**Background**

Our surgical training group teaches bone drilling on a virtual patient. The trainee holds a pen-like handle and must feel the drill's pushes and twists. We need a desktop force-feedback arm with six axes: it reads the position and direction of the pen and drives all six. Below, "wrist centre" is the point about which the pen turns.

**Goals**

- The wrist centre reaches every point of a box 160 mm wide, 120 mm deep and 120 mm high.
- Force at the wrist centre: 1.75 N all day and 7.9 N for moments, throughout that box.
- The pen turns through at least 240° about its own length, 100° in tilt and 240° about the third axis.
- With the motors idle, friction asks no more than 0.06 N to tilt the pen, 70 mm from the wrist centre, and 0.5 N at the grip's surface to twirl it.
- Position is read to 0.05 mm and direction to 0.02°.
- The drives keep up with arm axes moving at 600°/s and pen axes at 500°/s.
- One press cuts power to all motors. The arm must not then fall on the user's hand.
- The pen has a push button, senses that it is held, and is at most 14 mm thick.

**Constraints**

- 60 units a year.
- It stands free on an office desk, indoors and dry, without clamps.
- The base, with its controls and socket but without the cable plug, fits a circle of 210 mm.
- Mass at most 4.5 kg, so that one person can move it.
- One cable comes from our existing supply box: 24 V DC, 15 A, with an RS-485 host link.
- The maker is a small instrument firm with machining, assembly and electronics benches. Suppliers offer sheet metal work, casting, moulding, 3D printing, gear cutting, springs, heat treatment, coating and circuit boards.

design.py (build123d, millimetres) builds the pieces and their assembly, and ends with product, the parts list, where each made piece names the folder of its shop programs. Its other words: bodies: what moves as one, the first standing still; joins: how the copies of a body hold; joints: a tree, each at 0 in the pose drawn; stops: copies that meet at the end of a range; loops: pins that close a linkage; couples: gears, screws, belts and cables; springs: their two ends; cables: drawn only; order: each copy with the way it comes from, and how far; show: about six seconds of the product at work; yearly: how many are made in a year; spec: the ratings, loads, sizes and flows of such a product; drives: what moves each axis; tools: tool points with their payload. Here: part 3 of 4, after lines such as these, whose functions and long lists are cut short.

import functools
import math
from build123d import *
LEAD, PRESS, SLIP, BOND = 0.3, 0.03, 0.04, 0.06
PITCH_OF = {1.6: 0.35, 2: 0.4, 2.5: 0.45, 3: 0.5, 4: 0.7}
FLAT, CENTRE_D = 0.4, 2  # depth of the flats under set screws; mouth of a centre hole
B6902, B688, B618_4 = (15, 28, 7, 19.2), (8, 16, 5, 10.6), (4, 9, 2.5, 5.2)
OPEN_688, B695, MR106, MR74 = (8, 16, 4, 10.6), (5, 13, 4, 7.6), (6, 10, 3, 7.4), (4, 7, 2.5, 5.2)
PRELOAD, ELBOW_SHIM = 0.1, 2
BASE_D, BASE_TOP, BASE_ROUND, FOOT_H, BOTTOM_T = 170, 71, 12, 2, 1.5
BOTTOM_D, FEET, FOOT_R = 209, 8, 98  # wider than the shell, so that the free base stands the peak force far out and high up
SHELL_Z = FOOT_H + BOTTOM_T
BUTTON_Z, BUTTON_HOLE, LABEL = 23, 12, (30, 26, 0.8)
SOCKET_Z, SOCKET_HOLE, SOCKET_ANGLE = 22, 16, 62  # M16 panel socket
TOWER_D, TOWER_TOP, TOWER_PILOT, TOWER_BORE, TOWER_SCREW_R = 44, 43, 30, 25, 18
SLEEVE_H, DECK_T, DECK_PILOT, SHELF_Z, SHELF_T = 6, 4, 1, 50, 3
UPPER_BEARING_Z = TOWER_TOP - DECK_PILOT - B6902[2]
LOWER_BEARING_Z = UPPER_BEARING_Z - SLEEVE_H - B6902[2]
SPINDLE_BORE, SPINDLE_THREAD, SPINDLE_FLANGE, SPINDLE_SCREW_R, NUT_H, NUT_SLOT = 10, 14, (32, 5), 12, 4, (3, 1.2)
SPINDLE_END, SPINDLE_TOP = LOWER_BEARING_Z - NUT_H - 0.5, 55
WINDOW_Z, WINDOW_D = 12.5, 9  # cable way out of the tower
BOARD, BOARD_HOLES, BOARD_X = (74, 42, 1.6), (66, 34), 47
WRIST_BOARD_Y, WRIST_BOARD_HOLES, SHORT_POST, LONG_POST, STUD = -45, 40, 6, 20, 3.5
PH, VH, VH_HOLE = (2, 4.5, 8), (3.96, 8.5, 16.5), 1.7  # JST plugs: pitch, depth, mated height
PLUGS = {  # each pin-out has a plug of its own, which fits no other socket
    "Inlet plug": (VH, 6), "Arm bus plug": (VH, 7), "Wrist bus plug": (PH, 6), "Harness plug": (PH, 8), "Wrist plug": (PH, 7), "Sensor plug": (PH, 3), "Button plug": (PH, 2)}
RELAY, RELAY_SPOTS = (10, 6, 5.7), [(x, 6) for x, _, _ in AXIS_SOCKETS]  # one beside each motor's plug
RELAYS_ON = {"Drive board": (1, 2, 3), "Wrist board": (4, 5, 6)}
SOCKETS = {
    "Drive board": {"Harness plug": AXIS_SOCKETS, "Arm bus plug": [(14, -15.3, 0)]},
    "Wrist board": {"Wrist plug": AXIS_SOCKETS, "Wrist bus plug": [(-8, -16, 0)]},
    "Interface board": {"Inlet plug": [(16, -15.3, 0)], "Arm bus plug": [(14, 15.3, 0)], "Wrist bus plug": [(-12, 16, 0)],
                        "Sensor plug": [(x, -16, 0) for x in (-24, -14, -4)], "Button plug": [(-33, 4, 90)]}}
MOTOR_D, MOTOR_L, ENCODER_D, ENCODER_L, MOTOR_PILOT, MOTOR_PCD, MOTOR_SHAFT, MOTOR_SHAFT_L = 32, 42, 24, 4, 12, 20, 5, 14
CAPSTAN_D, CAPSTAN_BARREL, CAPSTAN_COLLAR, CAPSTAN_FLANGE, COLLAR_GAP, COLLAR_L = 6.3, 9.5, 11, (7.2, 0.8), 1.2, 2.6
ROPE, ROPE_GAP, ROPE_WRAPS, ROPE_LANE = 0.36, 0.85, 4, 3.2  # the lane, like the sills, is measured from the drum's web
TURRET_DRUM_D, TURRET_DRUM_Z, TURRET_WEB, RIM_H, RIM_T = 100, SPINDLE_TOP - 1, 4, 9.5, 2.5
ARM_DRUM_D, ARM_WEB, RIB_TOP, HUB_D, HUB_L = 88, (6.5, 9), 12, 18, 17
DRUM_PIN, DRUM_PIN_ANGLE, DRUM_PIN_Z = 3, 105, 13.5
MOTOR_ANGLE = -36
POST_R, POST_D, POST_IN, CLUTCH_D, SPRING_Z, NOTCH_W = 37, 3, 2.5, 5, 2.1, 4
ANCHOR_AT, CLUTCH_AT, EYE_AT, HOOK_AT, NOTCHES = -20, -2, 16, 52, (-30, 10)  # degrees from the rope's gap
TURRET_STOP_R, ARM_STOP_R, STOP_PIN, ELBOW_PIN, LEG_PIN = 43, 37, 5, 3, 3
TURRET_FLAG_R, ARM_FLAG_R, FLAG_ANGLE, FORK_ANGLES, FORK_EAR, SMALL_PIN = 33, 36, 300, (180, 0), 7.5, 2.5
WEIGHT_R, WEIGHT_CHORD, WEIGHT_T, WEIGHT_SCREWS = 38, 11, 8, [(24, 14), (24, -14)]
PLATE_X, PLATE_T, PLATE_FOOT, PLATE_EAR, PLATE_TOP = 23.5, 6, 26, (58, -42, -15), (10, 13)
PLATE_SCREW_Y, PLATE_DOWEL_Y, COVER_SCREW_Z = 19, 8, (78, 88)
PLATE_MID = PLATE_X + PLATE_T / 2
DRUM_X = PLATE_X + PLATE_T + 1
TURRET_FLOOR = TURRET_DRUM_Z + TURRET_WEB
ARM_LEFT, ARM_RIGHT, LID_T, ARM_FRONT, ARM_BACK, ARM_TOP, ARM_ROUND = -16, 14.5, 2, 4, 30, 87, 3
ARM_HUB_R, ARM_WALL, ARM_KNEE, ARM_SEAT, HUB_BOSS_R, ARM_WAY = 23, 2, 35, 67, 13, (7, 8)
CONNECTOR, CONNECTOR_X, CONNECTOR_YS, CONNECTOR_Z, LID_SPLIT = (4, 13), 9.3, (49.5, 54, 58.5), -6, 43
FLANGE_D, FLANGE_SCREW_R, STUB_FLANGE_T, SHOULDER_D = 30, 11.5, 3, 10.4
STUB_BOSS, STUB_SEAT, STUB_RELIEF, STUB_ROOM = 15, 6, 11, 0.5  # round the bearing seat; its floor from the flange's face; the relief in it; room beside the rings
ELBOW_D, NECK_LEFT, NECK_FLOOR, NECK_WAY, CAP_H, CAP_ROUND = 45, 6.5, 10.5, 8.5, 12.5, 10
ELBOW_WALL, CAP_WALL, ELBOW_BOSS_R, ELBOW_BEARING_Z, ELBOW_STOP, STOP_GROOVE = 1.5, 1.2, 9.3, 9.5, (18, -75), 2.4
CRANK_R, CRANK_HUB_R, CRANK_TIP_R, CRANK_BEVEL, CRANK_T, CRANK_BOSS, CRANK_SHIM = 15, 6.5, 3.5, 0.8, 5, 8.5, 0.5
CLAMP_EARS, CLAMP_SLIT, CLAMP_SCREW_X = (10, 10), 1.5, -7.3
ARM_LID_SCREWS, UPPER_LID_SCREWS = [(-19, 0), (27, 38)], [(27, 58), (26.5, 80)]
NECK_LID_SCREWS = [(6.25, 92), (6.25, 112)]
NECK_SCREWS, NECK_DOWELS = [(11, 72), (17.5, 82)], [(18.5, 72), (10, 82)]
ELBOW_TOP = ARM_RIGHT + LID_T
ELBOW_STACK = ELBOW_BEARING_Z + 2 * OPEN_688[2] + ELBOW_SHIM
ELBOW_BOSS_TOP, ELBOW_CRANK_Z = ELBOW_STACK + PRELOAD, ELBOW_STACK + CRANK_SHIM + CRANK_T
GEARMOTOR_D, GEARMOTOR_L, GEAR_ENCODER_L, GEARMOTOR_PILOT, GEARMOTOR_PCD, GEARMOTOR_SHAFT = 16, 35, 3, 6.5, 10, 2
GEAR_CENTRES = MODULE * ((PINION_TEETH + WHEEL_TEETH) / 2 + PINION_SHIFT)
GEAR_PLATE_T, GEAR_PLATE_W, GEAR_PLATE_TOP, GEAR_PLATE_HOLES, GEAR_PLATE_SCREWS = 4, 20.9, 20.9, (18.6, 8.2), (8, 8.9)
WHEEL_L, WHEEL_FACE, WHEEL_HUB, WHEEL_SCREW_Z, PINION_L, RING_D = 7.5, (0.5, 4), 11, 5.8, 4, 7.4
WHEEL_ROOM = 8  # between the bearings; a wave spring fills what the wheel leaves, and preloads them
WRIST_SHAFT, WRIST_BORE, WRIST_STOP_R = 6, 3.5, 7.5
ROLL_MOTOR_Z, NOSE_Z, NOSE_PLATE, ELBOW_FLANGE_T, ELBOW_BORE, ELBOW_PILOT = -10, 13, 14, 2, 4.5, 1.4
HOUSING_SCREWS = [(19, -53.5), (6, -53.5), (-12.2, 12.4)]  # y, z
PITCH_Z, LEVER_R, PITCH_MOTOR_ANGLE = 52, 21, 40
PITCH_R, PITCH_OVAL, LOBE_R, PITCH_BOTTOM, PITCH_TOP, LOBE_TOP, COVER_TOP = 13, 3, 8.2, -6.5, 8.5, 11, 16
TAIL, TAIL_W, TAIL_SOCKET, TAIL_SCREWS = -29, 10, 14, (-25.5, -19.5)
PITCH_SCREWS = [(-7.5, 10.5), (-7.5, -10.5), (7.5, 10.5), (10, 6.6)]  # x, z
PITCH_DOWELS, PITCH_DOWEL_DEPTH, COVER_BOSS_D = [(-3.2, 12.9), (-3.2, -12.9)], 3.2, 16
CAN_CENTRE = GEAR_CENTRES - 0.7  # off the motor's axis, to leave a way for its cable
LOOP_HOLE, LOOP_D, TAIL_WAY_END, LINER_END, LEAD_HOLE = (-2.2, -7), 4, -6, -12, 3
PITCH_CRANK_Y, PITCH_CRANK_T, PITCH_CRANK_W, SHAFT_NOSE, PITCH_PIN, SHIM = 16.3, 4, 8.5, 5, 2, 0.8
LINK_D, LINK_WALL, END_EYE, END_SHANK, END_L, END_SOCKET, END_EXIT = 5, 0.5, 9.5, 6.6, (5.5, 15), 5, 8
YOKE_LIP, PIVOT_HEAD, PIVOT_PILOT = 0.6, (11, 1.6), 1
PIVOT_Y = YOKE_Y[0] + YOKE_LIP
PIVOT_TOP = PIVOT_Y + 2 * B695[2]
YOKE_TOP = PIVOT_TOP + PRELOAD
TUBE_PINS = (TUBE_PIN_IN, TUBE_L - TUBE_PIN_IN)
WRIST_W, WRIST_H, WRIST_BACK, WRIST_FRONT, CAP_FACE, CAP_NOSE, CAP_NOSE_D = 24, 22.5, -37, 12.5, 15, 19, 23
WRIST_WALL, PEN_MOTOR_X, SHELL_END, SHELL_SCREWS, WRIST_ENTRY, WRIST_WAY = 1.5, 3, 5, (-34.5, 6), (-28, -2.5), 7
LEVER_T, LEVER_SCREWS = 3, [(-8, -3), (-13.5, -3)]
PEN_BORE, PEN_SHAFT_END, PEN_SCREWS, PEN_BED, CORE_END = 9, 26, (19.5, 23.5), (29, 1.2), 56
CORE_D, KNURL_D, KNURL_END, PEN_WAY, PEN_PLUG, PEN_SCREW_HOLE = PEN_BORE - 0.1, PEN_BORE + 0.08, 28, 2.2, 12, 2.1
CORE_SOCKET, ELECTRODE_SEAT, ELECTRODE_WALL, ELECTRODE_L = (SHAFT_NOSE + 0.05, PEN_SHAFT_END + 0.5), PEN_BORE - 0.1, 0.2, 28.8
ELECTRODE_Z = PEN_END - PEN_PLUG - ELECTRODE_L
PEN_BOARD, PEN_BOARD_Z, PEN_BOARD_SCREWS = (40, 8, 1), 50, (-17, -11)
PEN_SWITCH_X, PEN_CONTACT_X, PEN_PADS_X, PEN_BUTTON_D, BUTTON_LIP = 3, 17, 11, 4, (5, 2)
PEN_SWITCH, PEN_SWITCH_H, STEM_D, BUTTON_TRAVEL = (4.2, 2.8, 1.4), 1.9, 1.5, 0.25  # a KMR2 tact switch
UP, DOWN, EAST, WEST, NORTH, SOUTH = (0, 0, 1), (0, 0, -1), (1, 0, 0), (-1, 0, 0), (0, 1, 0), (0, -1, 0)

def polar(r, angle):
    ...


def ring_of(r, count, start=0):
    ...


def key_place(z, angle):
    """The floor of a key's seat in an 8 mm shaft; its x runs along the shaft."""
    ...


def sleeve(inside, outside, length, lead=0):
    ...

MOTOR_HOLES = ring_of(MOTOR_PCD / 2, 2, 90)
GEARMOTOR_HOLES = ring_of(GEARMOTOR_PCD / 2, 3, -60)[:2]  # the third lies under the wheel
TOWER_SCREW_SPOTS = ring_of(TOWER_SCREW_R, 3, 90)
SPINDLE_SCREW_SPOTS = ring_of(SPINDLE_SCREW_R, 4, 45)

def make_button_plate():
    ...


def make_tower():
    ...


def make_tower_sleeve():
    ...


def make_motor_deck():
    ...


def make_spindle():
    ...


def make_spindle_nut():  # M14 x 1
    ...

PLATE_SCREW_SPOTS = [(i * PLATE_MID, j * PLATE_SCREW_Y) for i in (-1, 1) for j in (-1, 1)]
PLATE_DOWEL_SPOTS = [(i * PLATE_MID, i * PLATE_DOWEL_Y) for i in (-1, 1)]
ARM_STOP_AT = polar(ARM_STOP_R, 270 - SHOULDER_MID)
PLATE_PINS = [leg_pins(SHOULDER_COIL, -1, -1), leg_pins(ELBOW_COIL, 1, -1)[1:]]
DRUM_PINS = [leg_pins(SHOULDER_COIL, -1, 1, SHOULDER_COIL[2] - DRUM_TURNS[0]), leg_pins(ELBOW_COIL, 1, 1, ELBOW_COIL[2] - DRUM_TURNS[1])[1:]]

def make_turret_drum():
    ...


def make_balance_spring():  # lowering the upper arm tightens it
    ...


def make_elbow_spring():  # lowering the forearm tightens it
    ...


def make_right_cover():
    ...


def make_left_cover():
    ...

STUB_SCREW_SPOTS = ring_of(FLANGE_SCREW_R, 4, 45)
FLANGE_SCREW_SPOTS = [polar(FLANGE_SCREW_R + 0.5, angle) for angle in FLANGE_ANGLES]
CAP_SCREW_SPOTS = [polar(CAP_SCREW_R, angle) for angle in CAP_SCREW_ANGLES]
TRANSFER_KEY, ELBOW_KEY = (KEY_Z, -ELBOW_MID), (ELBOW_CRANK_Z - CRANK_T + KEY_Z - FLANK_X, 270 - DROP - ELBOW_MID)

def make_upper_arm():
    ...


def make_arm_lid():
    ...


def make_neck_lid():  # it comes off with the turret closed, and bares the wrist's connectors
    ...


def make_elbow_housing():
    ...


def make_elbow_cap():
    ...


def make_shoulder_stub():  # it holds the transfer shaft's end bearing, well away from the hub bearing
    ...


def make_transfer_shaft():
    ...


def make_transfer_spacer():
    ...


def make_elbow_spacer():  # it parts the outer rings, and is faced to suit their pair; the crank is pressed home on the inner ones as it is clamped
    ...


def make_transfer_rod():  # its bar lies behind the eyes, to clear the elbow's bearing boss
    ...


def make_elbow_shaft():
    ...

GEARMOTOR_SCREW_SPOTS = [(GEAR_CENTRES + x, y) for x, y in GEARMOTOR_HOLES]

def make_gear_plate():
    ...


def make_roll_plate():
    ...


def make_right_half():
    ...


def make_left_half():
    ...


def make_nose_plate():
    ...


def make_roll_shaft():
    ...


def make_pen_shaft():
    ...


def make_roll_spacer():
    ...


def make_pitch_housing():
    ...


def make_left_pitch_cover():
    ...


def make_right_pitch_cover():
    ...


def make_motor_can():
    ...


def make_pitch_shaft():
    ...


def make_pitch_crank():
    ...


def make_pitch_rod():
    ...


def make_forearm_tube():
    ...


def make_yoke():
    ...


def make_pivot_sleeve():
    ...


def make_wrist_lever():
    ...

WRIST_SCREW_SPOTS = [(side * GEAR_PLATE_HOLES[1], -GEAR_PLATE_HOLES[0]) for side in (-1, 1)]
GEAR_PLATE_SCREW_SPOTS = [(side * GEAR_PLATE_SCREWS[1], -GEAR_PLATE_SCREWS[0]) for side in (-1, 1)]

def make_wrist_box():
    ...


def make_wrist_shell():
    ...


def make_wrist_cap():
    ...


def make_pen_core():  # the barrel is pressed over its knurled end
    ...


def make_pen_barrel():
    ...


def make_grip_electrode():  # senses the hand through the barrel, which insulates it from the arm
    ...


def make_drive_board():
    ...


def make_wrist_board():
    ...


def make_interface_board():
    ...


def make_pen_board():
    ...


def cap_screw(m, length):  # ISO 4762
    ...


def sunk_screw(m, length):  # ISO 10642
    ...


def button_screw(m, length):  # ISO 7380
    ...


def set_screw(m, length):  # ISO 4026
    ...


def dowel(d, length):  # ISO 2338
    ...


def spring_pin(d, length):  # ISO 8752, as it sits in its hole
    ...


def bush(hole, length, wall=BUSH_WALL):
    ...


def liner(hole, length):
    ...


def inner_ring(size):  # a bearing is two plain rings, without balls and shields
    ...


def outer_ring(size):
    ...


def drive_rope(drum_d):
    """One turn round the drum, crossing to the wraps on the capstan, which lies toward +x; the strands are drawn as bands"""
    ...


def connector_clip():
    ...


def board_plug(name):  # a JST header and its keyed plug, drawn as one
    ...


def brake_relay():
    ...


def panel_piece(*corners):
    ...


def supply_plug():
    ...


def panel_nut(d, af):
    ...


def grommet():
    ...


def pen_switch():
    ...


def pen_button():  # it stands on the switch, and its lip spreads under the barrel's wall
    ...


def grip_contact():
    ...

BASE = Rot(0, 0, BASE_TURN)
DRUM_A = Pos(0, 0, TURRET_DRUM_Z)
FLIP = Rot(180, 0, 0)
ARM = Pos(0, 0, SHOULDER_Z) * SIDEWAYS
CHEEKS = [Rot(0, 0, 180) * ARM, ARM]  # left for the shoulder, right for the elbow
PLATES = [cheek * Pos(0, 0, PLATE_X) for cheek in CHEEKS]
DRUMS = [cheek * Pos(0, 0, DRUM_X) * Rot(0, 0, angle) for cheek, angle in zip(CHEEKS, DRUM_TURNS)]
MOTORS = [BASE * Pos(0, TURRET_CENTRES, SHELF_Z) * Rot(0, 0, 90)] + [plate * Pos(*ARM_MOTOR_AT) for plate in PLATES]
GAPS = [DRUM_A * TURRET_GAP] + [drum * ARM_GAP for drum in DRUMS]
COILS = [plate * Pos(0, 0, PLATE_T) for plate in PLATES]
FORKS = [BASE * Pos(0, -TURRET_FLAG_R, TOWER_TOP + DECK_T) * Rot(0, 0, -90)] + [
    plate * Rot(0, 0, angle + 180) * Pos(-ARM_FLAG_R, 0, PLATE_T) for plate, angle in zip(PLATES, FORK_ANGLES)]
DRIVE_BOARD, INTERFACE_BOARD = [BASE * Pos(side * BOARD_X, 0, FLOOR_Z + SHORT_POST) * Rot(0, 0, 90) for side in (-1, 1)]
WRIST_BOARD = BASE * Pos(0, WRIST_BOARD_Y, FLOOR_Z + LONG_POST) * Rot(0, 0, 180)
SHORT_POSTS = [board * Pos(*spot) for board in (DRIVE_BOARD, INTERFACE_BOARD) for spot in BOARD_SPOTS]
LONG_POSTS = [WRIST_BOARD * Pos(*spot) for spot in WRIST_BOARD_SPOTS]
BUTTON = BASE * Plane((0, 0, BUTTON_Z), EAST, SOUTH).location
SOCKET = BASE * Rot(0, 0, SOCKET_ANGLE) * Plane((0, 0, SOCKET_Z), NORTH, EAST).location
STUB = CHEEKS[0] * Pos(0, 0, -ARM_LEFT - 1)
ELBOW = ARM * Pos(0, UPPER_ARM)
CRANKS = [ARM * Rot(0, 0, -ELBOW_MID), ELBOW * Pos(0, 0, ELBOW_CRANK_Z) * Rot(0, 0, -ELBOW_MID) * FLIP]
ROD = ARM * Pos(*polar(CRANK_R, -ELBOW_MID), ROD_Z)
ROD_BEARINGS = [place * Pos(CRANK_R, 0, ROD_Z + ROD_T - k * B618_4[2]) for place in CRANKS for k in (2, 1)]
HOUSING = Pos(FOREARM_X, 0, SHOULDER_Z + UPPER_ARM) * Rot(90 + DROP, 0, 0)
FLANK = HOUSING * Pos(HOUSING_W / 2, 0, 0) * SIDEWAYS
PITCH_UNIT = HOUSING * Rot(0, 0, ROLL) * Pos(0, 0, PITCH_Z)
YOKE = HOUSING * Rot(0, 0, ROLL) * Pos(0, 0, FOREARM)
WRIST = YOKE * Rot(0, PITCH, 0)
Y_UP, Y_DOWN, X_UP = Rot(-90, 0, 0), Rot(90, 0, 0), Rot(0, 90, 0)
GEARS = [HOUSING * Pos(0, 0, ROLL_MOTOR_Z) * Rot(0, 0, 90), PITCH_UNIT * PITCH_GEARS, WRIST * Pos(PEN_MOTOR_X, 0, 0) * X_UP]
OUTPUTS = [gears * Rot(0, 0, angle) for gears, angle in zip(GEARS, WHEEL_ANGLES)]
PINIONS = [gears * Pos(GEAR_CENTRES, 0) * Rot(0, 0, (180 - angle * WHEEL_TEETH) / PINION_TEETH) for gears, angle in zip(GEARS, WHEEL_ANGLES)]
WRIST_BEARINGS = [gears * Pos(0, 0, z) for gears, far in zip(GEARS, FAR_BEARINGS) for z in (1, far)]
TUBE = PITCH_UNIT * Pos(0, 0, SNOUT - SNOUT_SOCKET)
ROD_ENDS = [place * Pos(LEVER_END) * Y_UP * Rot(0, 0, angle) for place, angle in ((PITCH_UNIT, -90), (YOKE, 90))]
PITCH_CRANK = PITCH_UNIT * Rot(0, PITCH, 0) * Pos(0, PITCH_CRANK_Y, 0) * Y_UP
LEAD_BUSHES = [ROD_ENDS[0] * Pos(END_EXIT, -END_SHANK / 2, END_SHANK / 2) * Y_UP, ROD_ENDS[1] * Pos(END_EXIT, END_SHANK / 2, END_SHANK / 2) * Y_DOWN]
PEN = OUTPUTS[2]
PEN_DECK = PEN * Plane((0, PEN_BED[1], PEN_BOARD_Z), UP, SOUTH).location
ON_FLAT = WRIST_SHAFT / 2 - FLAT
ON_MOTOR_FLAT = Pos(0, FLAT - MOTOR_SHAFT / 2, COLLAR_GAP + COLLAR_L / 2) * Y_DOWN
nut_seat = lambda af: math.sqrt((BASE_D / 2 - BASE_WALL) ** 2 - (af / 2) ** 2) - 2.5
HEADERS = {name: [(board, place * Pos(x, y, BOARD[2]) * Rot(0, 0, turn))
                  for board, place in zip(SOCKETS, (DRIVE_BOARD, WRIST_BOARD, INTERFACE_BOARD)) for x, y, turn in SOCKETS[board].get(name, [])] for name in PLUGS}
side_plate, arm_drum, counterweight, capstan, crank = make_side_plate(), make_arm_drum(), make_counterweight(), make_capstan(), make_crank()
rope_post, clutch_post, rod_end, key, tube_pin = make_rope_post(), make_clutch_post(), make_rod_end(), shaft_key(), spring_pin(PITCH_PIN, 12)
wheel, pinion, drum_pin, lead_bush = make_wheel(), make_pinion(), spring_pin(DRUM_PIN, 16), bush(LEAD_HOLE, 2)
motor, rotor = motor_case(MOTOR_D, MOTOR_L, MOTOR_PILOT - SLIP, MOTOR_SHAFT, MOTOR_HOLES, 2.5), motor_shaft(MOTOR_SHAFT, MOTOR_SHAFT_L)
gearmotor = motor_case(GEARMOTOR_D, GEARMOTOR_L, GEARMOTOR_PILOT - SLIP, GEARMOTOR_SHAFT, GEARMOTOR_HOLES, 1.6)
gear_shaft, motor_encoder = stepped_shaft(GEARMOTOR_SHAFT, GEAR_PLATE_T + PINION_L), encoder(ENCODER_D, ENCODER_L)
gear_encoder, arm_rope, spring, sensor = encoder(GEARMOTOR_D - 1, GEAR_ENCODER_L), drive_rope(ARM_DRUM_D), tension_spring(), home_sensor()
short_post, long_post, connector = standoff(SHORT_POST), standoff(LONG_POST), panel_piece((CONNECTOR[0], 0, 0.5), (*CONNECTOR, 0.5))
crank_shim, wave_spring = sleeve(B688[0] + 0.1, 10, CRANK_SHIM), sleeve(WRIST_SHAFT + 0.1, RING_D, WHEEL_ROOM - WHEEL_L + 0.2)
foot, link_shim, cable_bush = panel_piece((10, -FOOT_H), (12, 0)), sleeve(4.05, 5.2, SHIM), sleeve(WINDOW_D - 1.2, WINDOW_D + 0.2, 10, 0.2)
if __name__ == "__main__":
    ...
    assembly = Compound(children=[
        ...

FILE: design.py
        *[BASE * Pos(*spot, FOOT_H) * foot for spot in ring_of(FOOT_R, FEET, 180 / FEET)],  # Foot
        BASE * Pos(0, 0, BUTTON_Z) * make_button_plate(),  # Button plate-1
        BUTTON * Pos(0, 0, BASE_D / 2 + LABEL[2]) * panel_piece((9, -18), (9, -12), (BUTTON_HOLE, -12), (BUTTON_HOLE, 0), (13.4, 0), (13.4, 1), (11, 1), (11, 3, 0.8)),  # Enable button-1
        BUTTON * Pos(0, 0, nut_seat(14)) * panel_nut(BUTTON_HOLE, 14),  # Button nut-1
        SOCKET * Pos(0, 0, BASE_D / 2) * panel_piece((12, -14), (12, -10), (SOCKET_HOLE, -10), (SOCKET_HOLE, 0), (20, 0), (20, 2), (SOCKET_HOLE, 2), (SOCKET_HOLE, 8)),  # Supply socket-1
        SOCKET * Pos(0, 0, nut_seat(19)) * panel_nut(SOCKET_HOLE, 19),  # Socket nut-1
        SOCKET * Pos(0, 0, BASE_D / 2) * supply_plug(),  # Supply plug-1
        BASE * make_tower(),  # Tower-1
        BASE * Pos(0, -TOWER_BORE / 2, WINDOW_Z) * Y_DOWN * cable_bush,  # Cable bush-1
        *[BASE * Pos(*spot, SHELL_Z) * FLIP * sunk_screw(3, 10) for spot in TOWER_SCREW_SPOTS],  # Tower screw
        *[Pos(0, 0, z) * outer_ring(B6902) for z in (LOWER_BEARING_Z, UPPER_BEARING_Z)],  # Turret bearing outer
        *[Pos(0, 0, z) * inner_ring(B6902) for z in (LOWER_BEARING_Z, UPPER_BEARING_Z)],  # Turret bearing inner
        Pos(0, 0, UPPER_BEARING_Z - SLEEVE_H) * make_tower_sleeve(),  # Tower sleeve-1
        BASE * make_motor_deck(),  # Motor deck-1
        *[BASE * Pos(*spot, TOWER_TOP + DECK_T) * sunk_screw(3, 10) for spot in TOWER_SCREW_SPOTS],  # Deck screw
        BASE * Pos(0, TURRET_STOP_R, SHELF_Z + 0.1) * dowel(STOP_PIN, 10),  # Turret stop pin-1
        PLATES[0] * Pos(*ARM_STOP_AT, 1.5) * dowel(STOP_PIN, 14),  # Shoulder stop pin-1
        DRIVE_BOARD * make_drive_board(),  # Drive board-1
        WRIST_BOARD * make_wrist_board(),  # Wrist board-1
        INTERFACE_BOARD * make_interface_board(),  # Interface board-1
        *[place * Pos(0, 0, -SHORT_POST) * short_post for place in SHORT_POSTS],  # Short standoff
        *[place * Pos(0, 0, -LONG_POST) * long_post for place in LONG_POSTS],  # Long standoff
        *[place * Pos(0, 0, BOARD[2]) * button_screw(3, 5) for place in SHORT_POSTS + LONG_POSTS],  # Board screw
        *[place * board_plug("Inlet plug") for _, place in HEADERS["Inlet plug"]],  # Inlet plug
        *[place * board_plug("Arm bus plug") for _, place in HEADERS["Arm bus plug"]],  # Arm bus plug
        *[place * board_plug("Wrist bus plug") for _, place in HEADERS["Wrist bus plug"]],  # Wrist bus plug
        *[place * board_plug("Harness plug") for _, place in HEADERS["Harness plug"]],  # Harness plug
        *[place * board_plug("Wrist plug") for _, place in HEADERS["Wrist plug"]],  # Wrist plug
        *[place * board_plug("Sensor plug") for _, place in HEADERS["Sensor plug"]],  # Sensor plug
        *[place * board_plug("Button plug") for _, place in HEADERS["Button plug"]],  # Button plug
        *[board * Pos(*at, BOARD[2]) * brake_relay() for board in (DRIVE_BOARD, WRIST_BOARD) for at in RELAY_SPOTS],  # Brake relay
        *[place * motor for place in MOTORS],  # Motor
        *[place * rotor for place in MOTORS],  # Motor rotor
        *[place * Pos(0, 0, -MOTOR_L) * motor_encoder for place in MOTORS],  # Motor encoder
        *[MOTORS[0] * Pos(0, side * MOTOR_PCD / 2, SHELF_T) * sunk_screw(2.5, 6) for side in (-1, 1)],  # Base motor screw
        *[place * Pos(0, side * MOTOR_PCD / 2, PLATE_T) * sunk_screw(2.5, 10) for place in MOTORS[1:] for side in (-1, 1)],  # Arm motor screw
        *[place * Pos(0, 0, COLLAR_GAP) * capstan for place in MOTORS],  # Capstan
        *[place * ON_MOTOR_FLAT * Pos(0, 0, 3) * set_screw(1.6, 3) for place in MOTORS],  # Capstan set screw
        BASE * DRUM_A * Pos(0, 0, TURRET_WEB + ROPE_LANE) * Rot(0, 0, 90) * drive_rope(TURRET_DRUM_D),  # Turret rope-1
        *[cheek * Pos(0, 0, DRUM_X + ARM_WEB[0] - ROPE_LANE) * Rot(0, 0, MOTOR_ANGLE) * arm_rope for cheek in CHEEKS],  # Arm rope
        *[gap * Pos(*polar(POST_R, angle)) * rope_post for gap in GAPS for angle in (ANCHOR_AT, HOOK_AT)],  # Rope post
        *[gap * Pos(*polar(POST_R, CLUTCH_AT)) * clutch_post for gap in GAPS],  # Clutch post
        *[gap * Pos(*polar(POST_R, HOOK_AT), SPRING_Z) * Rot(0, 0, (HOOK_AT + EYE_AT) / 2 - 90) * spring for gap in GAPS],  # Tension spring

        *[place * sensor for place in FORKS],  # Home sensor
        *[place * Pos(FORK_EAR, 0, 2) * cap_screw(2, 6) for place in FORKS],  # Sensor screw
        DRUM_A * Pos(0, -TURRET_FLAG_R, -4) * dowel(SMALL_PIN, 6),  # Flag pin-1
        *[drum * Pos(*polar(ARM_FLAG_R, FLAG_ANGLE), ARM_WEB[1] - 6.3) * dowel(SMALL_PIN, 6) for drum in DRUMS],  # Flag pin
        Location() * make_spindle(),  # Spindle-1
        Pos(0, 0, LOWER_BEARING_Z - NUT_H) * make_spindle_nut(),  # Spindle nut-1
        Pos(0, 0, SPINDLE_END - 0.3) * liner(SPINDLE_BORE, TURRET_FLOOR - SPINDLE_END + 0.5),  # Spindle liner-1
        DRUM_A * make_turret_drum(),  # Turret drum-1
        *[Pos(*spot, TURRET_FLOOR) * cap_screw(3, 8) for spot in SPINDLE_SCREW_SPOTS],  # Spindle screw
        *[place * side_plate for place in PLATES],  # Side plate
        *[DRUM_A * Pos(*spot) * FLIP * sunk_screw(3, 10) for spot in PLATE_SCREW_SPOTS],  # Plate screw
        *[DRUM_A * Pos(*spot) * dowel(3, 8) for spot in PLATE_DOWEL_SPOTS],  # Plate dowel
        *[place * outer_ring(B688) for place in PLATES],  # Shoulder bearing outer
        *[place * inner_ring(B688) for place in PLATES],  # Shoulder bearing inner
        *[place * arm_drum for place in DRUMS],  # Arm drum
        *[drum * Rot(0, 0, DRUM_PIN_ANGLE) * Pos(0, 0, DRUM_PIN_Z) * X_UP * drum_pin for drum in DRUMS],  # Drum pin
        *[drum * Pos(0, 0, ARM_WEB[1]) * counterweight for drum in DRUMS],  # Counterweight
        *[drum * Pos(*spot, ARM_WEB[0]) * FLIP * sunk_screw(3, 10) for drum in DRUMS for spot in WEIGHT_SCREWS],  # Weight screw
        COILS[0] * make_balance_spring(),  # Balance spring-1
        COILS[1] * make_elbow_spring(),  # Elbow spring-1
        *[plate * Pos(*spot, PLATE_T - 5.7) * dowel(LEG_PIN, 8) for plate, spots in zip(PLATES, PLATE_PINS) for spot in spots],  # Anchor pin
        *[drum * Pos(*spot, ARM_WEB[1] - 5) * dowel(LEG_PIN, 5) for drum, spots in zip(DRUMS, DRUM_PINS) for spot in spots],  # Spring pin
        Location() * make_left_cover(),  # Left cover-1
        Location() * make_right_cover(),  # Right cover-1
        *[Pos(side * PLATE_MID, PLATE_EAR[0] + 3, z) * Y_UP * button_screw(3, 8) for side in (-1, 1) for z in COVER_SCREW_Z],  # Cover screw
        ARM * make_upper_arm(),  # Upper arm-1
        ARM * Pos(0, -ARM_HUB_R, ARM_WAY[1]) * Y_UP * grommet(),  # Grommet-1
        ARM * Pos(0, 0, CONNECTOR_Z) * connector_clip(),  # Connector clip-1
        *[ARM * Pos(CONNECTOR_X, y, CONNECTOR_Z) * connector for y in CONNECTOR_YS],  # Wrist connector
        STUB * make_shoulder_stub(),  # Shoulder stub-1
        *[STUB * Pos(*spot, STUB_FLANGE_T) * sunk_screw(2.5, 8) for spot in STUB_SCREW_SPOTS],  # Stub screw
        STUB * Pos(0, 0, STUB_SEAT - B695[2]) * outer_ring(B695),  # Stub bearing outer-1
        STUB * Pos(0, 0, STUB_SEAT - B695[2]) * inner_ring(B695),  # Stub bearing inner-1
        ARM * Pos(0, 0, -CRANK_SHIM - B688[2]) * outer_ring(B688),  # Hub bearing outer-1
        ARM * Pos(0, 0, -CRANK_SHIM - B688[2]) * inner_ring(B688),  # Hub bearing inner-1
        ARM * make_transfer_shaft(),  # Transfer shaft-1
        *[place * crank_shim for place in (ARM * Pos(0, 0, -CRANK_SHIM), ELBOW * Pos(0, 0, ELBOW_STACK))],  # Crank shim
        *[shaft * key_place(*seat).location * key for shaft, seat in ((ARM, TRANSFER_KEY), (FLANK, ELBOW_KEY))],  # Crank key
        CRANKS[0] * Pos(0, 0, CRANK_T) * make_transfer_spacer(),  # Transfer spacer-1
        *[place * crank for place in CRANKS],  # Crank
        *[place * Pos(CRANK_R, 0, 2) * dowel(B618_4[0], 12) for place in CRANKS],  # Crank pin
        *[place * Pos(CLAMP_SCREW_X, -CLAMP_EARS[1] / 2, CRANK_T / 2) * Y_DOWN * cap_screw(2.5, 10) for place in CRANKS],  # Crank clamp screw
        ROD * make_transfer_rod(),  # Transfer rod-1
        *[place * outer_ring(B618_4) for place in ROD_BEARINGS],  # Rod bearing outer
        *[place * inner_ring(B618_4) for place in ROD_BEARINGS],  # Rod bearing inner
        ELBOW * make_elbow_housing(),  # Elbow housing-1
        *[ARM * Pos(*spot, NECK_FLOOR) * sunk_screw(3, 10) for spot in NECK_SCREWS],  # Neck screw
        *[ARM * Pos(*spot, NECK_LEFT - 4.5) * dowel(SMALL_PIN, 8) for spot in NECK_DOWELS],  # Neck dowel
        ARM * Pos(0, 0, ARM_RIGHT) * make_arm_lid(),  # Arm lid-1
        ARM * Pos(0, 0, ARM_RIGHT) * make_neck_lid(),  # Neck lid-1
        *[ARM * Pos(*spot, ELBOW_TOP) * sunk_screw(2, 6) for spot in ARM_LID_SCREWS + UPPER_LID_SCREWS + NECK_LID_SCREWS],  # Lid screw
        *[ELBOW * Pos(0, 0, z) * outer_ring(OPEN_688) for z in (ELBOW_BEARING_Z, ELBOW_BOSS_TOP - OPEN_688[2])],  # Elbow bearing outer
        *[ELBOW * Pos(0, 0, z) * inner_ring(OPEN_688) for z in (ELBOW_BEARING_Z, ELBOW_STACK - OPEN_688[2])],  # Elbow bearing inner
        ELBOW * Pos(0, 0, ELBOW_BEARING_Z + OPEN_688[2]) * make_elbow_spacer(),  # Elbow spacer-1
        ELBOW * Pos(0, 0, ELBOW_BEARING_Z + OPEN_688[2]) * sleeve(B688[0] + 0.1, 10, ELBOW_SHIM),  # Elbow shim-1
        ELBOW * Pos(0, 0, ELBOW_TOP) * make_elbow_cap(),  # Elbow cap-1
        *[ELBOW * Pos(*spot, ELBOW_TOP + 6) * cap_screw(2, 10) for spot in CAP_SCREW_SPOTS],  # Elbow cap screw
        FLANK * make_elbow_shaft(),  # Elbow shaft-1
        *[FLANK * Pos(*spot, ELBOW_FLANGE_T) * sunk_screw(2, 6) for spot in FLANGE_SCREW_SPOTS],  # Flange screw
        FLANK * Pos(*polar(ELBOW_STOP[0], 90 + ELBOW_STOP[1]), -4) * dowel(ELBOW_PIN, 6),  # Elbow stop pin-1
        FLANK * Pos(0, 0, -ELBOW_PILOT) * liner(ELBOW_BORE, 20.2),  # Elbow liner-1
        HOUSING * make_right_half(),  # Right half-1
        HOUSING * make_left_half(),  # Left half-1
        *[FLANK * Pos(*spot, -6) * cap_screw(2, 10) for spot in HOUSING_SCREWS],  # Housing screw
        HOUSING * Pos(0, 0, NOSE_Z) * make_nose_plate(),  # Nose plate-1
        GEARS[0] * make_roll_plate(),  # Roll plate-1
        GEARS[2] * make_gear_plate(),  # Gear plate-1
        *[gears * Pos(GEAR_CENTRES, 0) * gearmotor for gears in GEARS],  # Gearmotor
        *[place * gear_shaft for place in PINIONS],  # Gearmotor shaft
        *[gears * Pos(GEAR_CENTRES, 0, -GEARMOTOR_L) * gear_encoder for gears in GEARS],  # Gearmotor encoder
        *[gears * Pos(*screw, GEAR_PLATE_T - 1.8) * cap_screw(1.6, 5) for gears in GEARS for screw in GEARMOTOR_SCREW_SPOTS],  # Gearmotor screw
        *[place * pinion for place in PINIONS],  # Pinion
        *[place * Pos(0, 0, GEAR_PLATE_T) * wheel for place in OUTPUTS],  # Wheel
        *[place * Pos(0, -ON_FLAT - 3, GEAR_PLATE_T + WHEEL_SCREW_Z) * Y_DOWN * set_screw(2, 3) for place in OUTPUTS],  # Wheel set screw
        *[place * Pos(-WRIST_STOP_R, 0, GEAR_PLATE_T - 1.4) * dowel(SMALL_PIN, 5) for place in OUTPUTS],  # Wheel pin
        *[place * Pos(0, 0, GEAR_PLATE_T + WHEEL_L - 0.1) * wave_spring for place in OUTPUTS],  # Wave spring
        *[place * outer_ring(MR106) for place in WRIST_BEARINGS],  # Wrist bearing outer
        *[place * inner_ring(MR106) for place in WRIST_BEARINGS],  # Wrist bearing inner
        OUTPUTS[0] * make_roll_shaft(),  # Roll shaft-1
        OUTPUTS[0] * Pos(0, 0, GEAR_PLATE_T + WHEEL_ROOM) * make_roll_spacer(),  # Roll spacer-1
        OUTPUTS[0] * Pos(0, 0, -1) * liner(WRIST_BORE, PITCH_Z - ROLL_MOTOR_Z + LINER_END + 1),  # Roll liner-1
        PITCH_UNIT * make_pitch_housing(),  # Pitch housing-1
        PITCH_UNIT * Pos(-PITCH_R, *LOOP_HOLE) * X_UP * bush(LOOP_D, 11),  # Loop bush-1
        *[PITCH_UNIT * Pos(0, -ON_FLAT - 4, z) * Y_DOWN * set_screw(3, 4) for z in TAIL_SCREWS],  # Tail set screw
        PITCH_UNIT * make_left_pitch_cover(),  # Left pitch cover-1
        PITCH_UNIT * make_right_pitch_cover(),  # Right pitch cover-1
        *[PITCH_UNIT * Pos(x, PITCH_TOP - 2.5, z) * Y_UP * dowel(SMALL_PIN, 5) for x, z in PITCH_DOWELS],  # Cover dowel
        *[PITCH_UNIT * Pos(x, PITCH_BOTTOM + 2, z) * Y_DOWN * cap_screw(1.6, 16) for x, z in PITCH_SCREWS],  # Pitch cover screw
        GEARS[1] * Pos(CAN_CENTRE, 0) * make_motor_can(),  # Motor can-1
        OUTPUTS[1] * make_pitch_shaft(),  # Pitch shaft-1
        PITCH_CRANK * make_pitch_crank(),  # Pitch crank-1
        PITCH_CRANK * Pos(0, 0, PITCH_CRANK_T / 2) * Y_UP * spring_pin(PITCH_PIN, 8),  # Pitch crank pin-1
        *[place * rod_end for place in ROD_ENDS],  # Rod end
        *[place * Pos(0, 0, -LEAD) * lead_bush for place in LEAD_BUSHES],  # Lead bush
        ROD_ENDS[0] * Pos(END_L[1] - END_SOCKET, 0, END_SHANK / 2) * X_UP * make_pitch_rod(),  # Pitch rod-1
        *[place * outer_ring(MR74) for place in ROD_ENDS],  # Link bearing outer
        *[place * inner_ring(MR74) for place in ROD_ENDS],  # Link bearing inner
        *[place * Pos(0, 0, z) * link_shim for place in ROD_ENDS for z in (-SHIM, MR74[2])],  # Link shim
        *[place * Pos(0, 0, MR74[2] + SHIM) * button_screw(4, 8) for place in ROD_ENDS],  # Link screw
        TUBE * make_forearm_tube(),  # Forearm tube-1
        *[TUBE * Pos(0, 0, z) * X_UP * tube_pin for z in TUBE_PINS],  # Tube pin
        YOKE * make_yoke(),  # Yoke-1
        *[YOKE * Y_UP * Pos(0, 0, y) * outer_ring(B695) for y in (PIVOT_Y, YOKE_TOP - B695[2])],  # Pivot bearing outer
        *[YOKE * Y_UP * Pos(0, 0, y) * inner_ring(B695) for y in (PIVOT_Y, PIVOT_TOP - B695[2])],  # Pivot bearing inner
        YOKE * Y_UP * Pos(0, 0, PIVOT_Y + B695[2]) * sleeve(B695[1] - 2, B695[1] - 0.1, PRELOAD),  # Pivot shim-1
        WRIST * Pos(0, PIVOT_TOP, 0) * Y_UP * make_pivot_sleeve(),  # Pivot sleeve-1
        WRIST * Pos(0, PIVOT_TOP + PIVOT_HEAD[1], 0) * Y_UP * sunk_screw(3, 10),  # Pivot screw-1
        WRIST * make_wrist_lever(),  # Wrist lever-1
        *[WRIST * Pos(x, WRIST_W / 2 + LEVER_T, z) * Y_UP * sunk_screw(2, 8) for x, z in LEVER_SCREWS],  # Lever screw
        WRIST * make_wrist_box(),  # Wrist box-1
        *[WRIST * Pos(PEN_MOTOR_X + GEAR_PLATE_T, *spot) * X_UP * cap_screw(1.6, 8) for spot in GEAR_PLATE_SCREW_SPOTS],  # Gear plate screw
        WRIST * Pos(WRIST_ENTRY[0], WRIST_W / 2 + 0.5, WRIST_ENTRY[1]) * Y_DOWN * bush(LEAD_HOLE, 9),  # Wrist bush-1
        WRIST * make_wrist_shell(),  # Wrist shell-1
        *[WRIST * Pos(SHELL_SCREWS[0], side * SHELL_SCREWS[1], 7) * cap_screw(1.6, 10) for side in (-1, 1)],  # Wrist shell screw
        WRIST * make_wrist_cap(),  # Wrist cap-1
        *[WRIST * Pos(CAP_FACE, *spot) * X_UP * cap_screw(1.6, 16) for spot in WRIST_SCREW_SPOTS],  # Wrist cap screw
        PEN * make_pen_shaft(),  # Pen shaft-1
        PEN * make_pen_core(),  # Pen core-1
        PEN * make_pen_barrel(),  # Pen barrel-1
        PEN * Pos(0, 0, CORE_SOCKET[1]) * bush(PEN_WAY, 2, 0.7),  # Lead sleeve-1
        PEN * Pos(0, 0, -1) * liner(PEN_WAY, PEN_SHAFT_END + 1),  # Pen liner-1
        PEN * Pos(0, 0, ELECTRODE_Z) * make_grip_electrode(),  # Grip electrode-1
        *[PEN * Pos(0, FLAT - SHAFT_NOSE / 2 - 3, z) * Y_DOWN * set_screw(2, 3) for z in PEN_SCREWS],  # Pen set screw
        PEN_DECK * make_pen_board(),  # Pen board-1
        *[PEN_DECK * Pos(x, 0, PEN_BOARD[2]) * cap_screw(1.6, 3) for x in PEN_BOARD_SCREWS],  # Pen board screw
        PEN_DECK * Pos(PEN_SWITCH_X, 0, PEN_BOARD[2]) * pen_switch(),  # Pen switch-1
        PEN_DECK * Pos(PEN_SWITCH_X, 0, PEN_BOARD[2]) * panel_piece((STEM_D, 0.7), (STEM_D, PEN_SWITCH_H)),  # Pen switch stem-1
        PEN_DECK * Pos(PEN_SWITCH_X, 0, PEN_BOARD[2] + PEN_SWITCH_H) * pen_button(),  # Pen button-1
        PEN_DECK * Pos(PEN_CONTACT_X, 0, PEN_BOARD[2]) * grip_contact(),  # Grip contact-1
    ])


ALU, HARD_ALU, STAINLESS, STEEL = "aluminium 6061-T6", "aluminium 7075-T6", "stainless steel 303", "mild steel S235"
BLACK, SILVER = "#1c1c1e paint", "#a9aaa9 paint"
MOTOR_UNIT = "coreless DC motor 32 x 42, 24 V, 42 mNm continuous, 170 mNm peak, 5 mm shaft in ball bearings, with 1024-line encoder"
GEARMOTOR_UNIT = "coreless DC motor 16 x 35, 24 V, 9 mNm continuous, 22 mNm peak, precious-metal brushes, rotor 1.8 gcm2, 2 mm shaft in ball bearings, with 1024-line encoder"
SUPPLY_UNIT = "M16 circular connector, 8 poles, 5 A a pole, panel socket with cable plug"
SERIES = {PH: "PH, 2 A", VH: "VH, 10 A"}


def made(material, finish, *names, **words):
    return {name: {"folder": name.lower().replace(" ", "_"), "material": material, "finish": finish, **words} for name in names}


def bought(size, *names, **words):
    return {name: {"bought": size, **words} for name in names}


def bearings(size, *names, **words):
    return bought(size, *[f"{name} bearing {ring}" for name in names for ring in ("outer", "inner")], **words)


def thread(male, d, pitch, start, end):
    return {"male": male, "d": d, "pitch": pitch, "from": start, "to": end}


def face_threads(m, holes):
    return [thread(False, m, PITCH_OF[m], (*hole, 0), (*hole, -4.5)) for hole in holes]


def post_threads(length):
    return [thread(True, 3, 0.5, (0, 0, 0), (0, 0, -STUD)), thread(False, 3, 0.5, (0, 0, length), (0, 0, length - 5))]


PIECES = {
    **made(STEEL, "zinc steel", "Chassis plate", "Bottom plate", "Counterweight"),
    **made(ALU, BLACK, "Base shell", "Upper arm", "Arm lid", "Neck lid"),
    **made(ALU, "#3a3a3c paint", "Forearm tube", "Pitch rod"),
    **made("aluminium 5052-H32", BLACK, "Button plate"),
    **made(ALU, "aluminium", "Tower", "Tower sleeve", "Motor deck", "Turret drum", "Side plate", "Arm drum", "Transfer spacer", "Elbow housing",
           "Right half", "Left half", "Nose plate", "Roll plate", "Gear plate", "Pitch housing", "Left pitch cover", "Right pitch cover", "Motor can",
           "Elbow spacer", "Rod end", "Wrist box", "Wrist shell", "Wrist cap"),
    **made(HARD_ALU, "aluminium", "Capstan", "Crank", "Yoke", "Roll spacer", "Pen core"),
    **made(STAINLESS, "stainless steel", "Transfer rod", "Pivot sleeve", "Rope post", "Clutch post", "Pitch crank", "Wrist lever"),
    **made("alloy steel 42CrMo4", "blackened steel", "Shoulder stub", "Transfer shaft", "Elbow shaft", "Roll shaft", "Pitch shaft", "Pen shaft", "Pinion", "Wheel"),
    **made(STAINLESS, "stainless steel", "Spindle", threads=[thread(True, SPINDLE_THREAD, 1, (0, 0, SPINDLE_END), (0, 0, LOWER_BEARING_Z + 0.8))]),
    **made("brass C360", "brass", "Spindle nut", threads=[thread(False, SPINDLE_THREAD, 1, (0, 0, 0), (0, 0, NUT_H))]),
    **made("brass C260", "brass", "Grip electrode"),
    **made("spring steel", "blackened steel", "Balance spring", "Elbow spring"),
    **made("PA12", SILVER, "Left cover", "Right cover", "Elbow cap"),
    **made("acetal (POM)", "black plastic", "Pen barrel"),
    **made("FR4", "green plastic", "Drive board", "Wrist board", "Interface board", "Pen board"),
    **bought(MOTOR_UNIT, "Motor", finish="blackened steel", material="steel", grams=164, threads=face_threads(2.5, MOTOR_HOLES)),
    **bought(MOTOR_UNIT, "Motor rotor", finish="steel", material="steel", grams=5),
    **bought(MOTOR_UNIT, "Motor encoder", finish="black plastic", material="PBT-GF30", grams=6),
    **bought(GEARMOTOR_UNIT, "Gearmotor", finish="steel", material="steel", grams=32, threads=face_threads(1.6, GEARMOTOR_HOLES)),
    **bought(GEARMOTOR_UNIT, "Gearmotor shaft", finish="steel", material="steel", grams=0.65),
    **bought(GEARMOTOR_UNIT, "Gearmotor encoder", finish="black plastic", material="PBT-GF30", grams=1),
    **bought(f"tungsten wire rope {ROPE} mm, 7 x 37, 200 N breaking, with crimped loops", "Turret rope", "Arm rope", finish="steel", material="steel", grams=0.5, flexible=True),
    **bought("extension spring 0.7 x 4.2, 16 free between eyes, 27 N as fitted", "Tension spring", finish="steel", material="spring steel", grams=1),
    **bought("slotted optical switch, 3 mm gap, 3.3 V", "Home sensor", finish="black plastic", material="PC", grams=1),
    **bought("latching push button 12 mm, green, 24 V 2 A", "Enable button", finish="#12a850 plastic", material="PC", grams=6, threads=[thread(True, 12, 0.75, (0, 0, 0), (0, 0, -12))]),
    **bought("panel nut M12 x 0.75", "Button nut", finish="steel", material="brass", grams=1.2, threads=[thread(False, 12, 0.75, (0, 0, 0), (0, 0, 2.5))]),
    **bought(SUPPLY_UNIT, "Supply socket", finish="steel", material="zinc", grams=14, threads=[thread(True, 16, 0.75, (0, 0, 0), (0, 0, -10)), thread(True, 16, 0.75, (0, 0, 2), (0, 0, 8))]),
    **bought(SUPPLY_UNIT, "Supply plug", finish="black plastic", material="PA6", grams=20, threads=[thread(False, 16, 0.75, (0, 0, 3), (0, 0, 8))]),
    **bought("panel nut M16 x 0.75", "Socket nut", finish="steel", material="brass", grams=3, threads=[thread(False, 16, 0.75, (0, 0, 0), (0, 0, 2.5))]),
    **{name: {"bought": f"JST {SERIES[series]} a way, header and plug, {ways} ways", "finish": "white plastic", "material": "PA6"} for name, (series, ways) in PLUGS.items()},
    **bought("keyed in-line nano connector 4 x 13, 7 poles, 1 A a pole, plug and socket", "Wrist connector", finish="black plastic", material="PA6"),
    **bought("self-adhesive nylon clip for three 4 mm cables", "Connector clip", finish="white plastic", material="PA6"),
    **bought("signal relay 10 x 6 x 5.7, 24 V coil, two changeover contacts of 2 A", "Brake relay", finish="white plastic", material="PBT-GF30", grams=0.8),
    **bought("hex standoff M3 x 6, male-female", "Short standoff", finish="brass", material="brass", grams=1.2, threads=post_threads(SHORT_POST)),
    **bought("hex standoff M3 x 20, male-female", "Long standoff", finish="brass", material="brass", grams=4.2, threads=post_threads(LONG_POST)),
    **bought("tact switch 4.2 x 2.8, 50 mA", "Pen switch", "Pen switch stem", finish="steel", material="PA6"),
    **bought("spring finger contact, 6 mm free height", "Grip contact", finish="brass", material="phosphor bronze", flexible=True),
    **bought("silicone push-in key 4 x 4.7, with retaining lip", "Pen button", finish="black rubber", material="silicone"),
    **bought("thin-wall nylon cable sleeve, bore 9.5", "Spindle liner", finish="white plastic", material="PA6"),
    **bought("thin-wall nylon cable sleeve, bore 4", "Elbow liner", finish="white plastic", material="PA6"),
    **bought("thin-wall nylon cable sleeve, bore 3", "Roll liner", finish="white plastic", material="PA6"),
    **bought("thin-wall nylon cable sleeve, bore 1.7", "Pen liner", finish="white plastic", material="PA6"),
    **bought("rubber cable sleeve 2.2 x 2", "Lead sleeve", finish="black rubber", material="rubber"),
    **bought("rubber cable sleeve 3 x 2", "Lead bush", finish="black rubber", material="rubber"),
    **bought("rubber cable sleeve 3 x 9", "Wrist bush", finish="black rubber", material="rubber"),
    **bought("rubber cable sleeve 4 x 11", "Loop bush", finish="black rubber", material="rubber"),
    **bought("rubber cable sleeve 9 x 10", "Cable bush", finish="black rubber", material="rubber"),
    **bought("rubber grommet for a 7 mm hole", "Grommet", finish="black rubber", material="rubber"),
    **bought("parallel key DIN 6885 A 2 x 2 x 4", "Crank key", finish="steel", material="steel"),
    **bought("wave spring washer 6.1 x 7.4, 0.9 free, 15 N at 0.5", "Wave spring", finish="steel", material="spring steel", flexible=True),
    **bought("shim washer 11 x 13 x 0.1, picked from 0.05 to 0.15 to suit its pair of bearings", "Pivot shim", finish="steel", material="steel"),
    **bought("shim washer 8 x 10 x 0.5", "Crank shim", finish="steel", material="steel"),
    **bought("shim washer 8 x 10 x 2", "Elbow shim", finish="steel", material="steel"),
    **bought("shim washer 4 x 5.2 x 0.8", "Link shim", finish="steel", material="steel"),
    **bearings("BEARING 6902", "Turret"),
    **bearings("BEARING 688", "Shoulder", "Hub"),
    **bearings("BEARING 695", "Pivot", "Stub"),
    **bearings("ball bearing 688, open, 8 x 16 x 4", "Elbow", finish="steel", material="steel", grams=1.6),
    **bearings("ball bearing 618/4, open, 4 x 9 x 2.5, C3, 225 N static", "Rod", finish="steel", material="steel"),
    **bearings("ball bearing MR106ZZ 6 x 10 x 3", "Wrist", finish="steel", material="steel", grams=0.4),
    **bearings("ball bearing MR74ZZ 4 x 7 x 2.5", "Link", finish="steel", material="steel", grams=0.2),
    **bought("FOOT 12x2", "Foot"),
    **bought("ISO7380 M2.5x8", "Shell screw"),
    **bought("ISO7380 M3x5", "Chassis screw", "Board screw"),
    **bought("ISO7380 M3x8", "Cover screw"),
    **bought("ISO7380 M4x8", "Link screw", finish="blackened steel"),
    **bought("ISO10642 M2x6", "Lid screw", "Flange screw"),
    **bought("ISO10642 M2x8", "Lever screw", finish="stainless steel"),
    **bought("ISO10642 M2.5x6", "Base motor screw"),
    **bought("ISO10642 M2.5x8", "Stub screw"),
    **bought("ISO10642 M2.5x10", "Arm motor screw"),
    **bought("ISO10642 M3x10", "Tower screw", "Deck screw", "Plate screw", "Neck screw", "Weight screw"),
    **bought("ISO10642 M3x10", "Pivot screw", finish="stainless steel"),
    **bought("ISO4762 M1.6x3", "Pen board screw"),
    **bought("ISO4762 M1.6x5", "Gearmotor screw"),
    **bought("ISO4762 M1.6x8", "Gear plate screw"),
    **bought("ISO4762 M1.6x10", "Wrist shell screw", finish="stainless steel"),
    **bought("ISO4762 M1.6x16", "Pitch cover screw", "Wrist cap screw", finish="stainless steel"),
    **bought("ISO4762 M2x6", "Sensor screw"),
    **bought("ISO4762 M2x10", "Elbow cap screw", "Housing screw", finish="stainless steel"),
    **bought("ISO4762 M2.5x10", "Crank clamp screw"),
    **bought("ISO4762 M3x8", "Spindle screw"),
    **bought("ISO4026 M1.6x3", "Capstan set screw"),
    **bought("ISO4026 M2x3", "Wheel set screw", "Pen set screw"),
    **bought("ISO4026 M3x4", "Tail set screw"),
    **bought("slotted spring pin ISO 8752 2 x 8", "Pitch crank pin", finish="steel", material="spring steel"),
    **bought("slotted spring pin ISO 8752 2 x 12", "Tube pin", finish="steel", material="spring steel"),
    **bought("slotted spring pin ISO 8752 3 x 16", "Drum pin", finish="steel", material="spring steel"),
    **bought("ISO2338 2.5x5", "Wheel pin", "Cover dowel"),
    **bought("ISO2338 2.5x6", "Flag pin"),
    **bought("ISO2338 2.5x8", "Neck dowel"),
    **bought("ISO2338 3x5", "Spring pin"),
    **bought("ISO2338 3x6", "Elbow stop pin"),
    **bought("ISO2338 3x8", "Plate dowel", "Anchor pin"),
    **bought("ISO2338 4x12", "Crank pin"),
    **bought("ISO2338 5x10", "Turret stop pin"),
    **bought("ISO2338 5x14", "Shoulder stop pin"),
}


def copies(name, *numbers):
    return [f"{name}-{n}" for n in numbers]


def first(count, name):
    return copies(name, *range(1, count + 1))


def pair(name, k):
    return copies(name, 2 * k - 1, 2 * k)


def rings(name, k):
    return [f"{name} bearing outer-{k}", f"{name} bearing inner-{k}"]


def spot(place, *point):
    return (place * Pos(*point)).position


def way(place, direction=UP):
    return spot(place, *direction) - place.position


def tensioner(k):
    return [*pair("Rope post", k), f"Clutch post-{k}", f"Tension spring-{k}", f"Flag pin-{k}"]


def coil_pins(name, k):
    return copies(name, *{1: (1, 2, 3), 2: (4, 5)}[k])


def arm_drum_set(k):
    return [f"Arm drum-{k}", f"Drum pin-{k}", f"Counterweight-{k}", *pair("Weight screw", k), f"Shoulder bearing inner-{k}", *tensioner(k + 1), *coil_pins("Spring pin", k)]


def crank_set(k):
    return [f"Crank-{k}", f"Crank pin-{k}", f"Crank clamp screw-{k}", f"Crank key-{k}", f"Crank shim-{k}", *pair("Rod bearing inner", k)]


def gear_stator(k):
    return [f"Gearmotor-{k}", f"Gearmotor encoder-{k}", *pair("Gearmotor screw", k), *pair("Wrist bearing outer", k)]


def gear_output(k):
    return [f"Wheel-{k}", f"Wheel set screw-{k}", f"Wheel pin-{k}", f"Wave spring-{k}", *pair("Wrist bearing inner", k)]


BODIES = {
    "base": ["Chassis plate-1"],
    "turret": [
        "Turret drum-1", "Spindle-1", "Spindle nut-1", "Spindle liner-1", *first(4, "Spindle screw"), *first(2, "Turret bearing inner"), *tensioner(1),
        *first(2, "Side plate"), *first(4, "Plate screw"), *first(2, "Plate dowel"), *first(2, "Shoulder bearing outer"), "Shoulder stop pin-1", *first(5, "Anchor pin"),
        *[f"{name}-{k}" for name in ("Motor", "Motor encoder", "Home sensor", "Sensor screw") for k in (2, 3)], *first(4, "Arm motor screw"),
        *first(2, "Arm rope"), "Balance spring-1", "Elbow spring-1", "Left cover-1", "Right cover-1", *first(4, "Cover screw")],

    "upper arm": [
        "Upper arm-1", "Grommet-1", "Shoulder stub-1", *first(4, "Stub screw"), *arm_drum_set(1), "Hub bearing outer-1", "Stub bearing outer-1", "Elbow housing-1",
        *first(2, "Neck screw"), *first(2, "Neck dowel"), "Arm lid-1", "Neck lid-1", *first(6, "Lid screw"), "Connector clip-1", *first(3, "Wrist connector"),
        *first(2, "Elbow bearing outer"), "Elbow spacer-1", "Elbow cap-1", *first(2, "Elbow cap screw")],
    "transfer drum": ["Transfer shaft-1", "Transfer spacer-1", *crank_set(1), *arm_drum_set(2), "Hub bearing inner-1", "Stub bearing inner-1"],
    "transfer rod": ["Transfer rod-1", *first(4, "Rod bearing outer")],
    "forearm housing": [
        "Right half-1", "Left half-1", *first(3, "Housing screw"), "Elbow shaft-1", *first(3, "Flange screw"), "Elbow stop pin-1", *crank_set(2),
        *first(2, "Elbow bearing inner"), "Elbow shim-1", "Elbow liner-1", "Nose plate-1", "Roll plate-1", *gear_stator(1)],
    "forearm": [
        "Pitch housing-1", "Roll shaft-1", "Roll spacer-1", *gear_output(1), *first(2, "Tail set screw"), "Left pitch cover-1", "Right pitch cover-1",
        *first(4, "Pitch cover screw"), "Roll liner-1", "Loop bush-1", "Motor can-1", *gear_stator(2), *first(2, "Cover dowel"),
        "Forearm tube-1", *first(2, "Tube pin"), "Yoke-1", *first(2, "Pivot bearing outer"), "Pivot shim-1"],
    "pitch crank": ["Pitch shaft-1", "Pitch crank-1", "Pitch crank pin-1", *gear_output(2), "Link bearing inner-1", *pair("Link shim", 1), "Link screw-1"],
    "pitch rod": ["Pitch rod-1", *first(2, "Rod end"), *first(2, "Link bearing outer"), *first(2, "Lead bush")],
    "wrist": [
        "Wrist box-1", "Wrist shell-1", "Wrist cap-1", "Wrist lever-1", *first(2, "Lever screw"), *first(2, "Wrist shell screw"), *first(2, "Wrist cap screw"), "Wrist bush-1",
        "Pivot sleeve-1", "Pivot screw-1", *first(2, "Pivot bearing inner"), "Gear plate-1", *first(2, "Gear plate screw"), *gear_stator(3),
        "Link bearing inner-2", *pair("Link shim", 2), "Link screw-2"],
    "pen": [
        "Pen barrel-1", "Pen shaft-1", "Pen core-1", *gear_output(3), *first(2, "Pen set screw"), "Pen board-1", *first(2, "Pen board screw"), "Pen switch-1",
        "Grip contact-1", "Grip electrode-1", "Lead sleeve-1", "Pen liner-1"],
    "button": ["Pen button-1", "Pen switch stem-1"],
    **{f"{axis} rotor": [f"Motor rotor-{k}", f"Capstan-{k}", f"Capstan set screw-{k}"] for k, axis in enumerate(("turret", "shoulder", "elbow"), 1)},
    **{f"{axis} rotor": [f"Gearmotor shaft-{k}", f"Pinion-{k}"] for k, axis in enumerate(("roll", "pitch", "pen"), 1)},
}

ROPE_DRUMS = ["Turret drum-1", "Arm drum-1", "Arm drum-2"]
# Set screws and the screws of the moving links go in with threadlocker.
PRESSED = {  # one ring of a bearing at most is pressed, and the other slides; those in the rod ends also get retaining compound
    "Tower-1": ["Cable bush-1"],
    "Motor deck-1": ["Turret stop pin-1"],
    "Turret drum-1": [*pair("Rope post", 1), "Clutch post-1", "Flag pin-1", *first(2, "Plate dowel")],
    **{f"Arm drum-{k}": [*pair("Rope post", k + 1), f"Clutch post-{k + 1}", f"Flag pin-{k + 1}", *coil_pins("Spring pin", k), f"Drum pin-{k}"] for k in (1, 2)},
    "Shoulder stub-1": ["Drum pin-1", "Stub bearing outer-1"],
    "Transfer shaft-1": ["Drum pin-2"],
    "Side plate-1": ["Shoulder bearing outer-1", "Shoulder stop pin-1", *coil_pins("Anchor pin", 1)],
    "Side plate-2": ["Shoulder bearing outer-2", *coil_pins("Anchor pin", 2)],
    "Upper arm-1": ["Hub bearing outer-1", *first(2, "Neck dowel"), "Grommet-1"],
    "Right half-1": ["Elbow stop pin-1"],
    "Roll plate-1": ["Wrist bearing outer-1"],
    "Nose plate-1": ["Wrist bearing outer-2"],
    "Pitch housing-1": ["Wrist bearing outer-3", "Loop bush-1", *first(2, "Cover dowel"), "Tube pin-1"],
    "Left pitch cover-1": ["Wrist bearing outer-4"],
    "Forearm tube-1": first(2, "Tube pin"),
    "Wrist box-1": ["Wrist bush-1"],
    "Gear plate-1": ["Wrist bearing outer-5"],
    "Wrist cap-1": ["Wrist bearing outer-6"],
    "Yoke-1": ["Tube pin-2"],
    "Pitch crank-1": ["Pitch crank pin-1"],
    "Pitch shaft-1": ["Pitch crank pin-1"],
    "Pen core-1": ["Lead sleeve-1"],
    "Pen barrel-1": ["Grip electrode-1", "Pen core-1"],
    **{f"Crank-{k}": [f"Crank pin-{k}"] for k in (1, 2)},
    **{ring: [f"Crank pin-{k}"] for k in (1, 2) for ring in pair("Rod bearing inner", k)},
    **{f"Rod end-{k}": [f"Link bearing outer-{k}", f"Lead bush-{k}"] for k in (1, 2)},
}
SOLDERED = {  # only a plug's header is soldered, and the plug pulls out of it
    **{f"{board}-1": [f"{name}-{k}" for name in PLUGS for k, (on, _) in enumerate(HEADERS[name], 1) if on == board]
       + copies("Brake relay", *RELAYS_ON.get(board, ())) for board in SOCKETS},
    "Pen board-1": ["Pen switch-1", "Grip contact-1"],
}
BONDED = {
    "Bottom plate-1": first(FEET, "Foot"),
    "Base shell-1": ["Button plate-1"],
    "Spindle-1": ["Spindle nut-1", "Spindle liner-1"],  # threadlocker keeps the preload that the nut sets
    "Upper arm-1": ["Connector clip-1"],
    "Tower-1": first(2, "Turret bearing outer"),
    "Elbow housing-1": first(2, "Elbow bearing outer"),
    "Transfer rod-1": first(4, "Rod bearing outer"),
    "Pitch housing-1": ["Motor can-1", "Forearm tube-1"],  # the can with a weak grade, so that it twists off
    "Yoke-1": ["Forearm tube-1", *first(2, "Pivot bearing outer")],
    "Pitch rod-1": first(2, "Rod end"),  # cured with both ends lying on their flat backs, which sets the eyes parallel
    **{f"{axis} shaft-1": [f"{axis} liner-1"] for axis in ("Elbow", "Roll", "Pen")},
    # Flats carry the torque of these; retaining compound takes up their play.
    **{f"Motor rotor-{k}": [f"Capstan-{k}"] for k in (1, 2, 3)},
    **{f"Gearmotor shaft-{k}": [f"Pinion-{k}"] for k in (1, 2, 3)},
    **{f"Wheel-{k}": [f"{axis} shaft-1", f"Wheel pin-{k}"] for k, axis in enumerate(("Roll", "Pitch", "Pen"), 1)},
    "Pen core-1": ["Pen shaft-1"],
    # These rings slide to their places, the wrist's under their wave springs, before their retaining compound sets.
    "Shoulder stub-1": ["Shoulder bearing inner-1"],
    "Transfer shaft-1": ["Stub bearing inner-1", "Hub bearing inner-1", "Shoulder bearing inner-2"],
    **{ring: [f"{axis} shaft-1"] for k, axis in enumerate(("Roll", "Pitch", "Pen"), 1) for ring in pair("Wrist bearing inner", k)},
}
CLAMPED = {"Transfer shaft-1": ["Crank-1"], "Elbow shaft-1": ["Crank-2"], **{connector: ["Connector clip-1"] for connector in first(3, "Wrist connector")}}
HOOKED = {f"Rope post-{2 * k}": [f"Tension spring-{k}"] for k in (1, 2, 3)}
JOINS = [[one, other, how] for how, table in (("press", PRESSED), ("solder", SOLDERED), ("glue", BONDED), ("clamp", CLAMPED), ("linked", HOOKED))
         for other, some in table.items() for one in some]


def hinge(name, on, moves, place, middle=None, swing=None, **words):
    ends = {"range": [middle - swing / 2, middle + swing / 2]} if swing else {}
    return {"name": name, "type": "hinge", "on": on, "moves": moves, "at": place.position, "axis": way(place), **ends, **words}
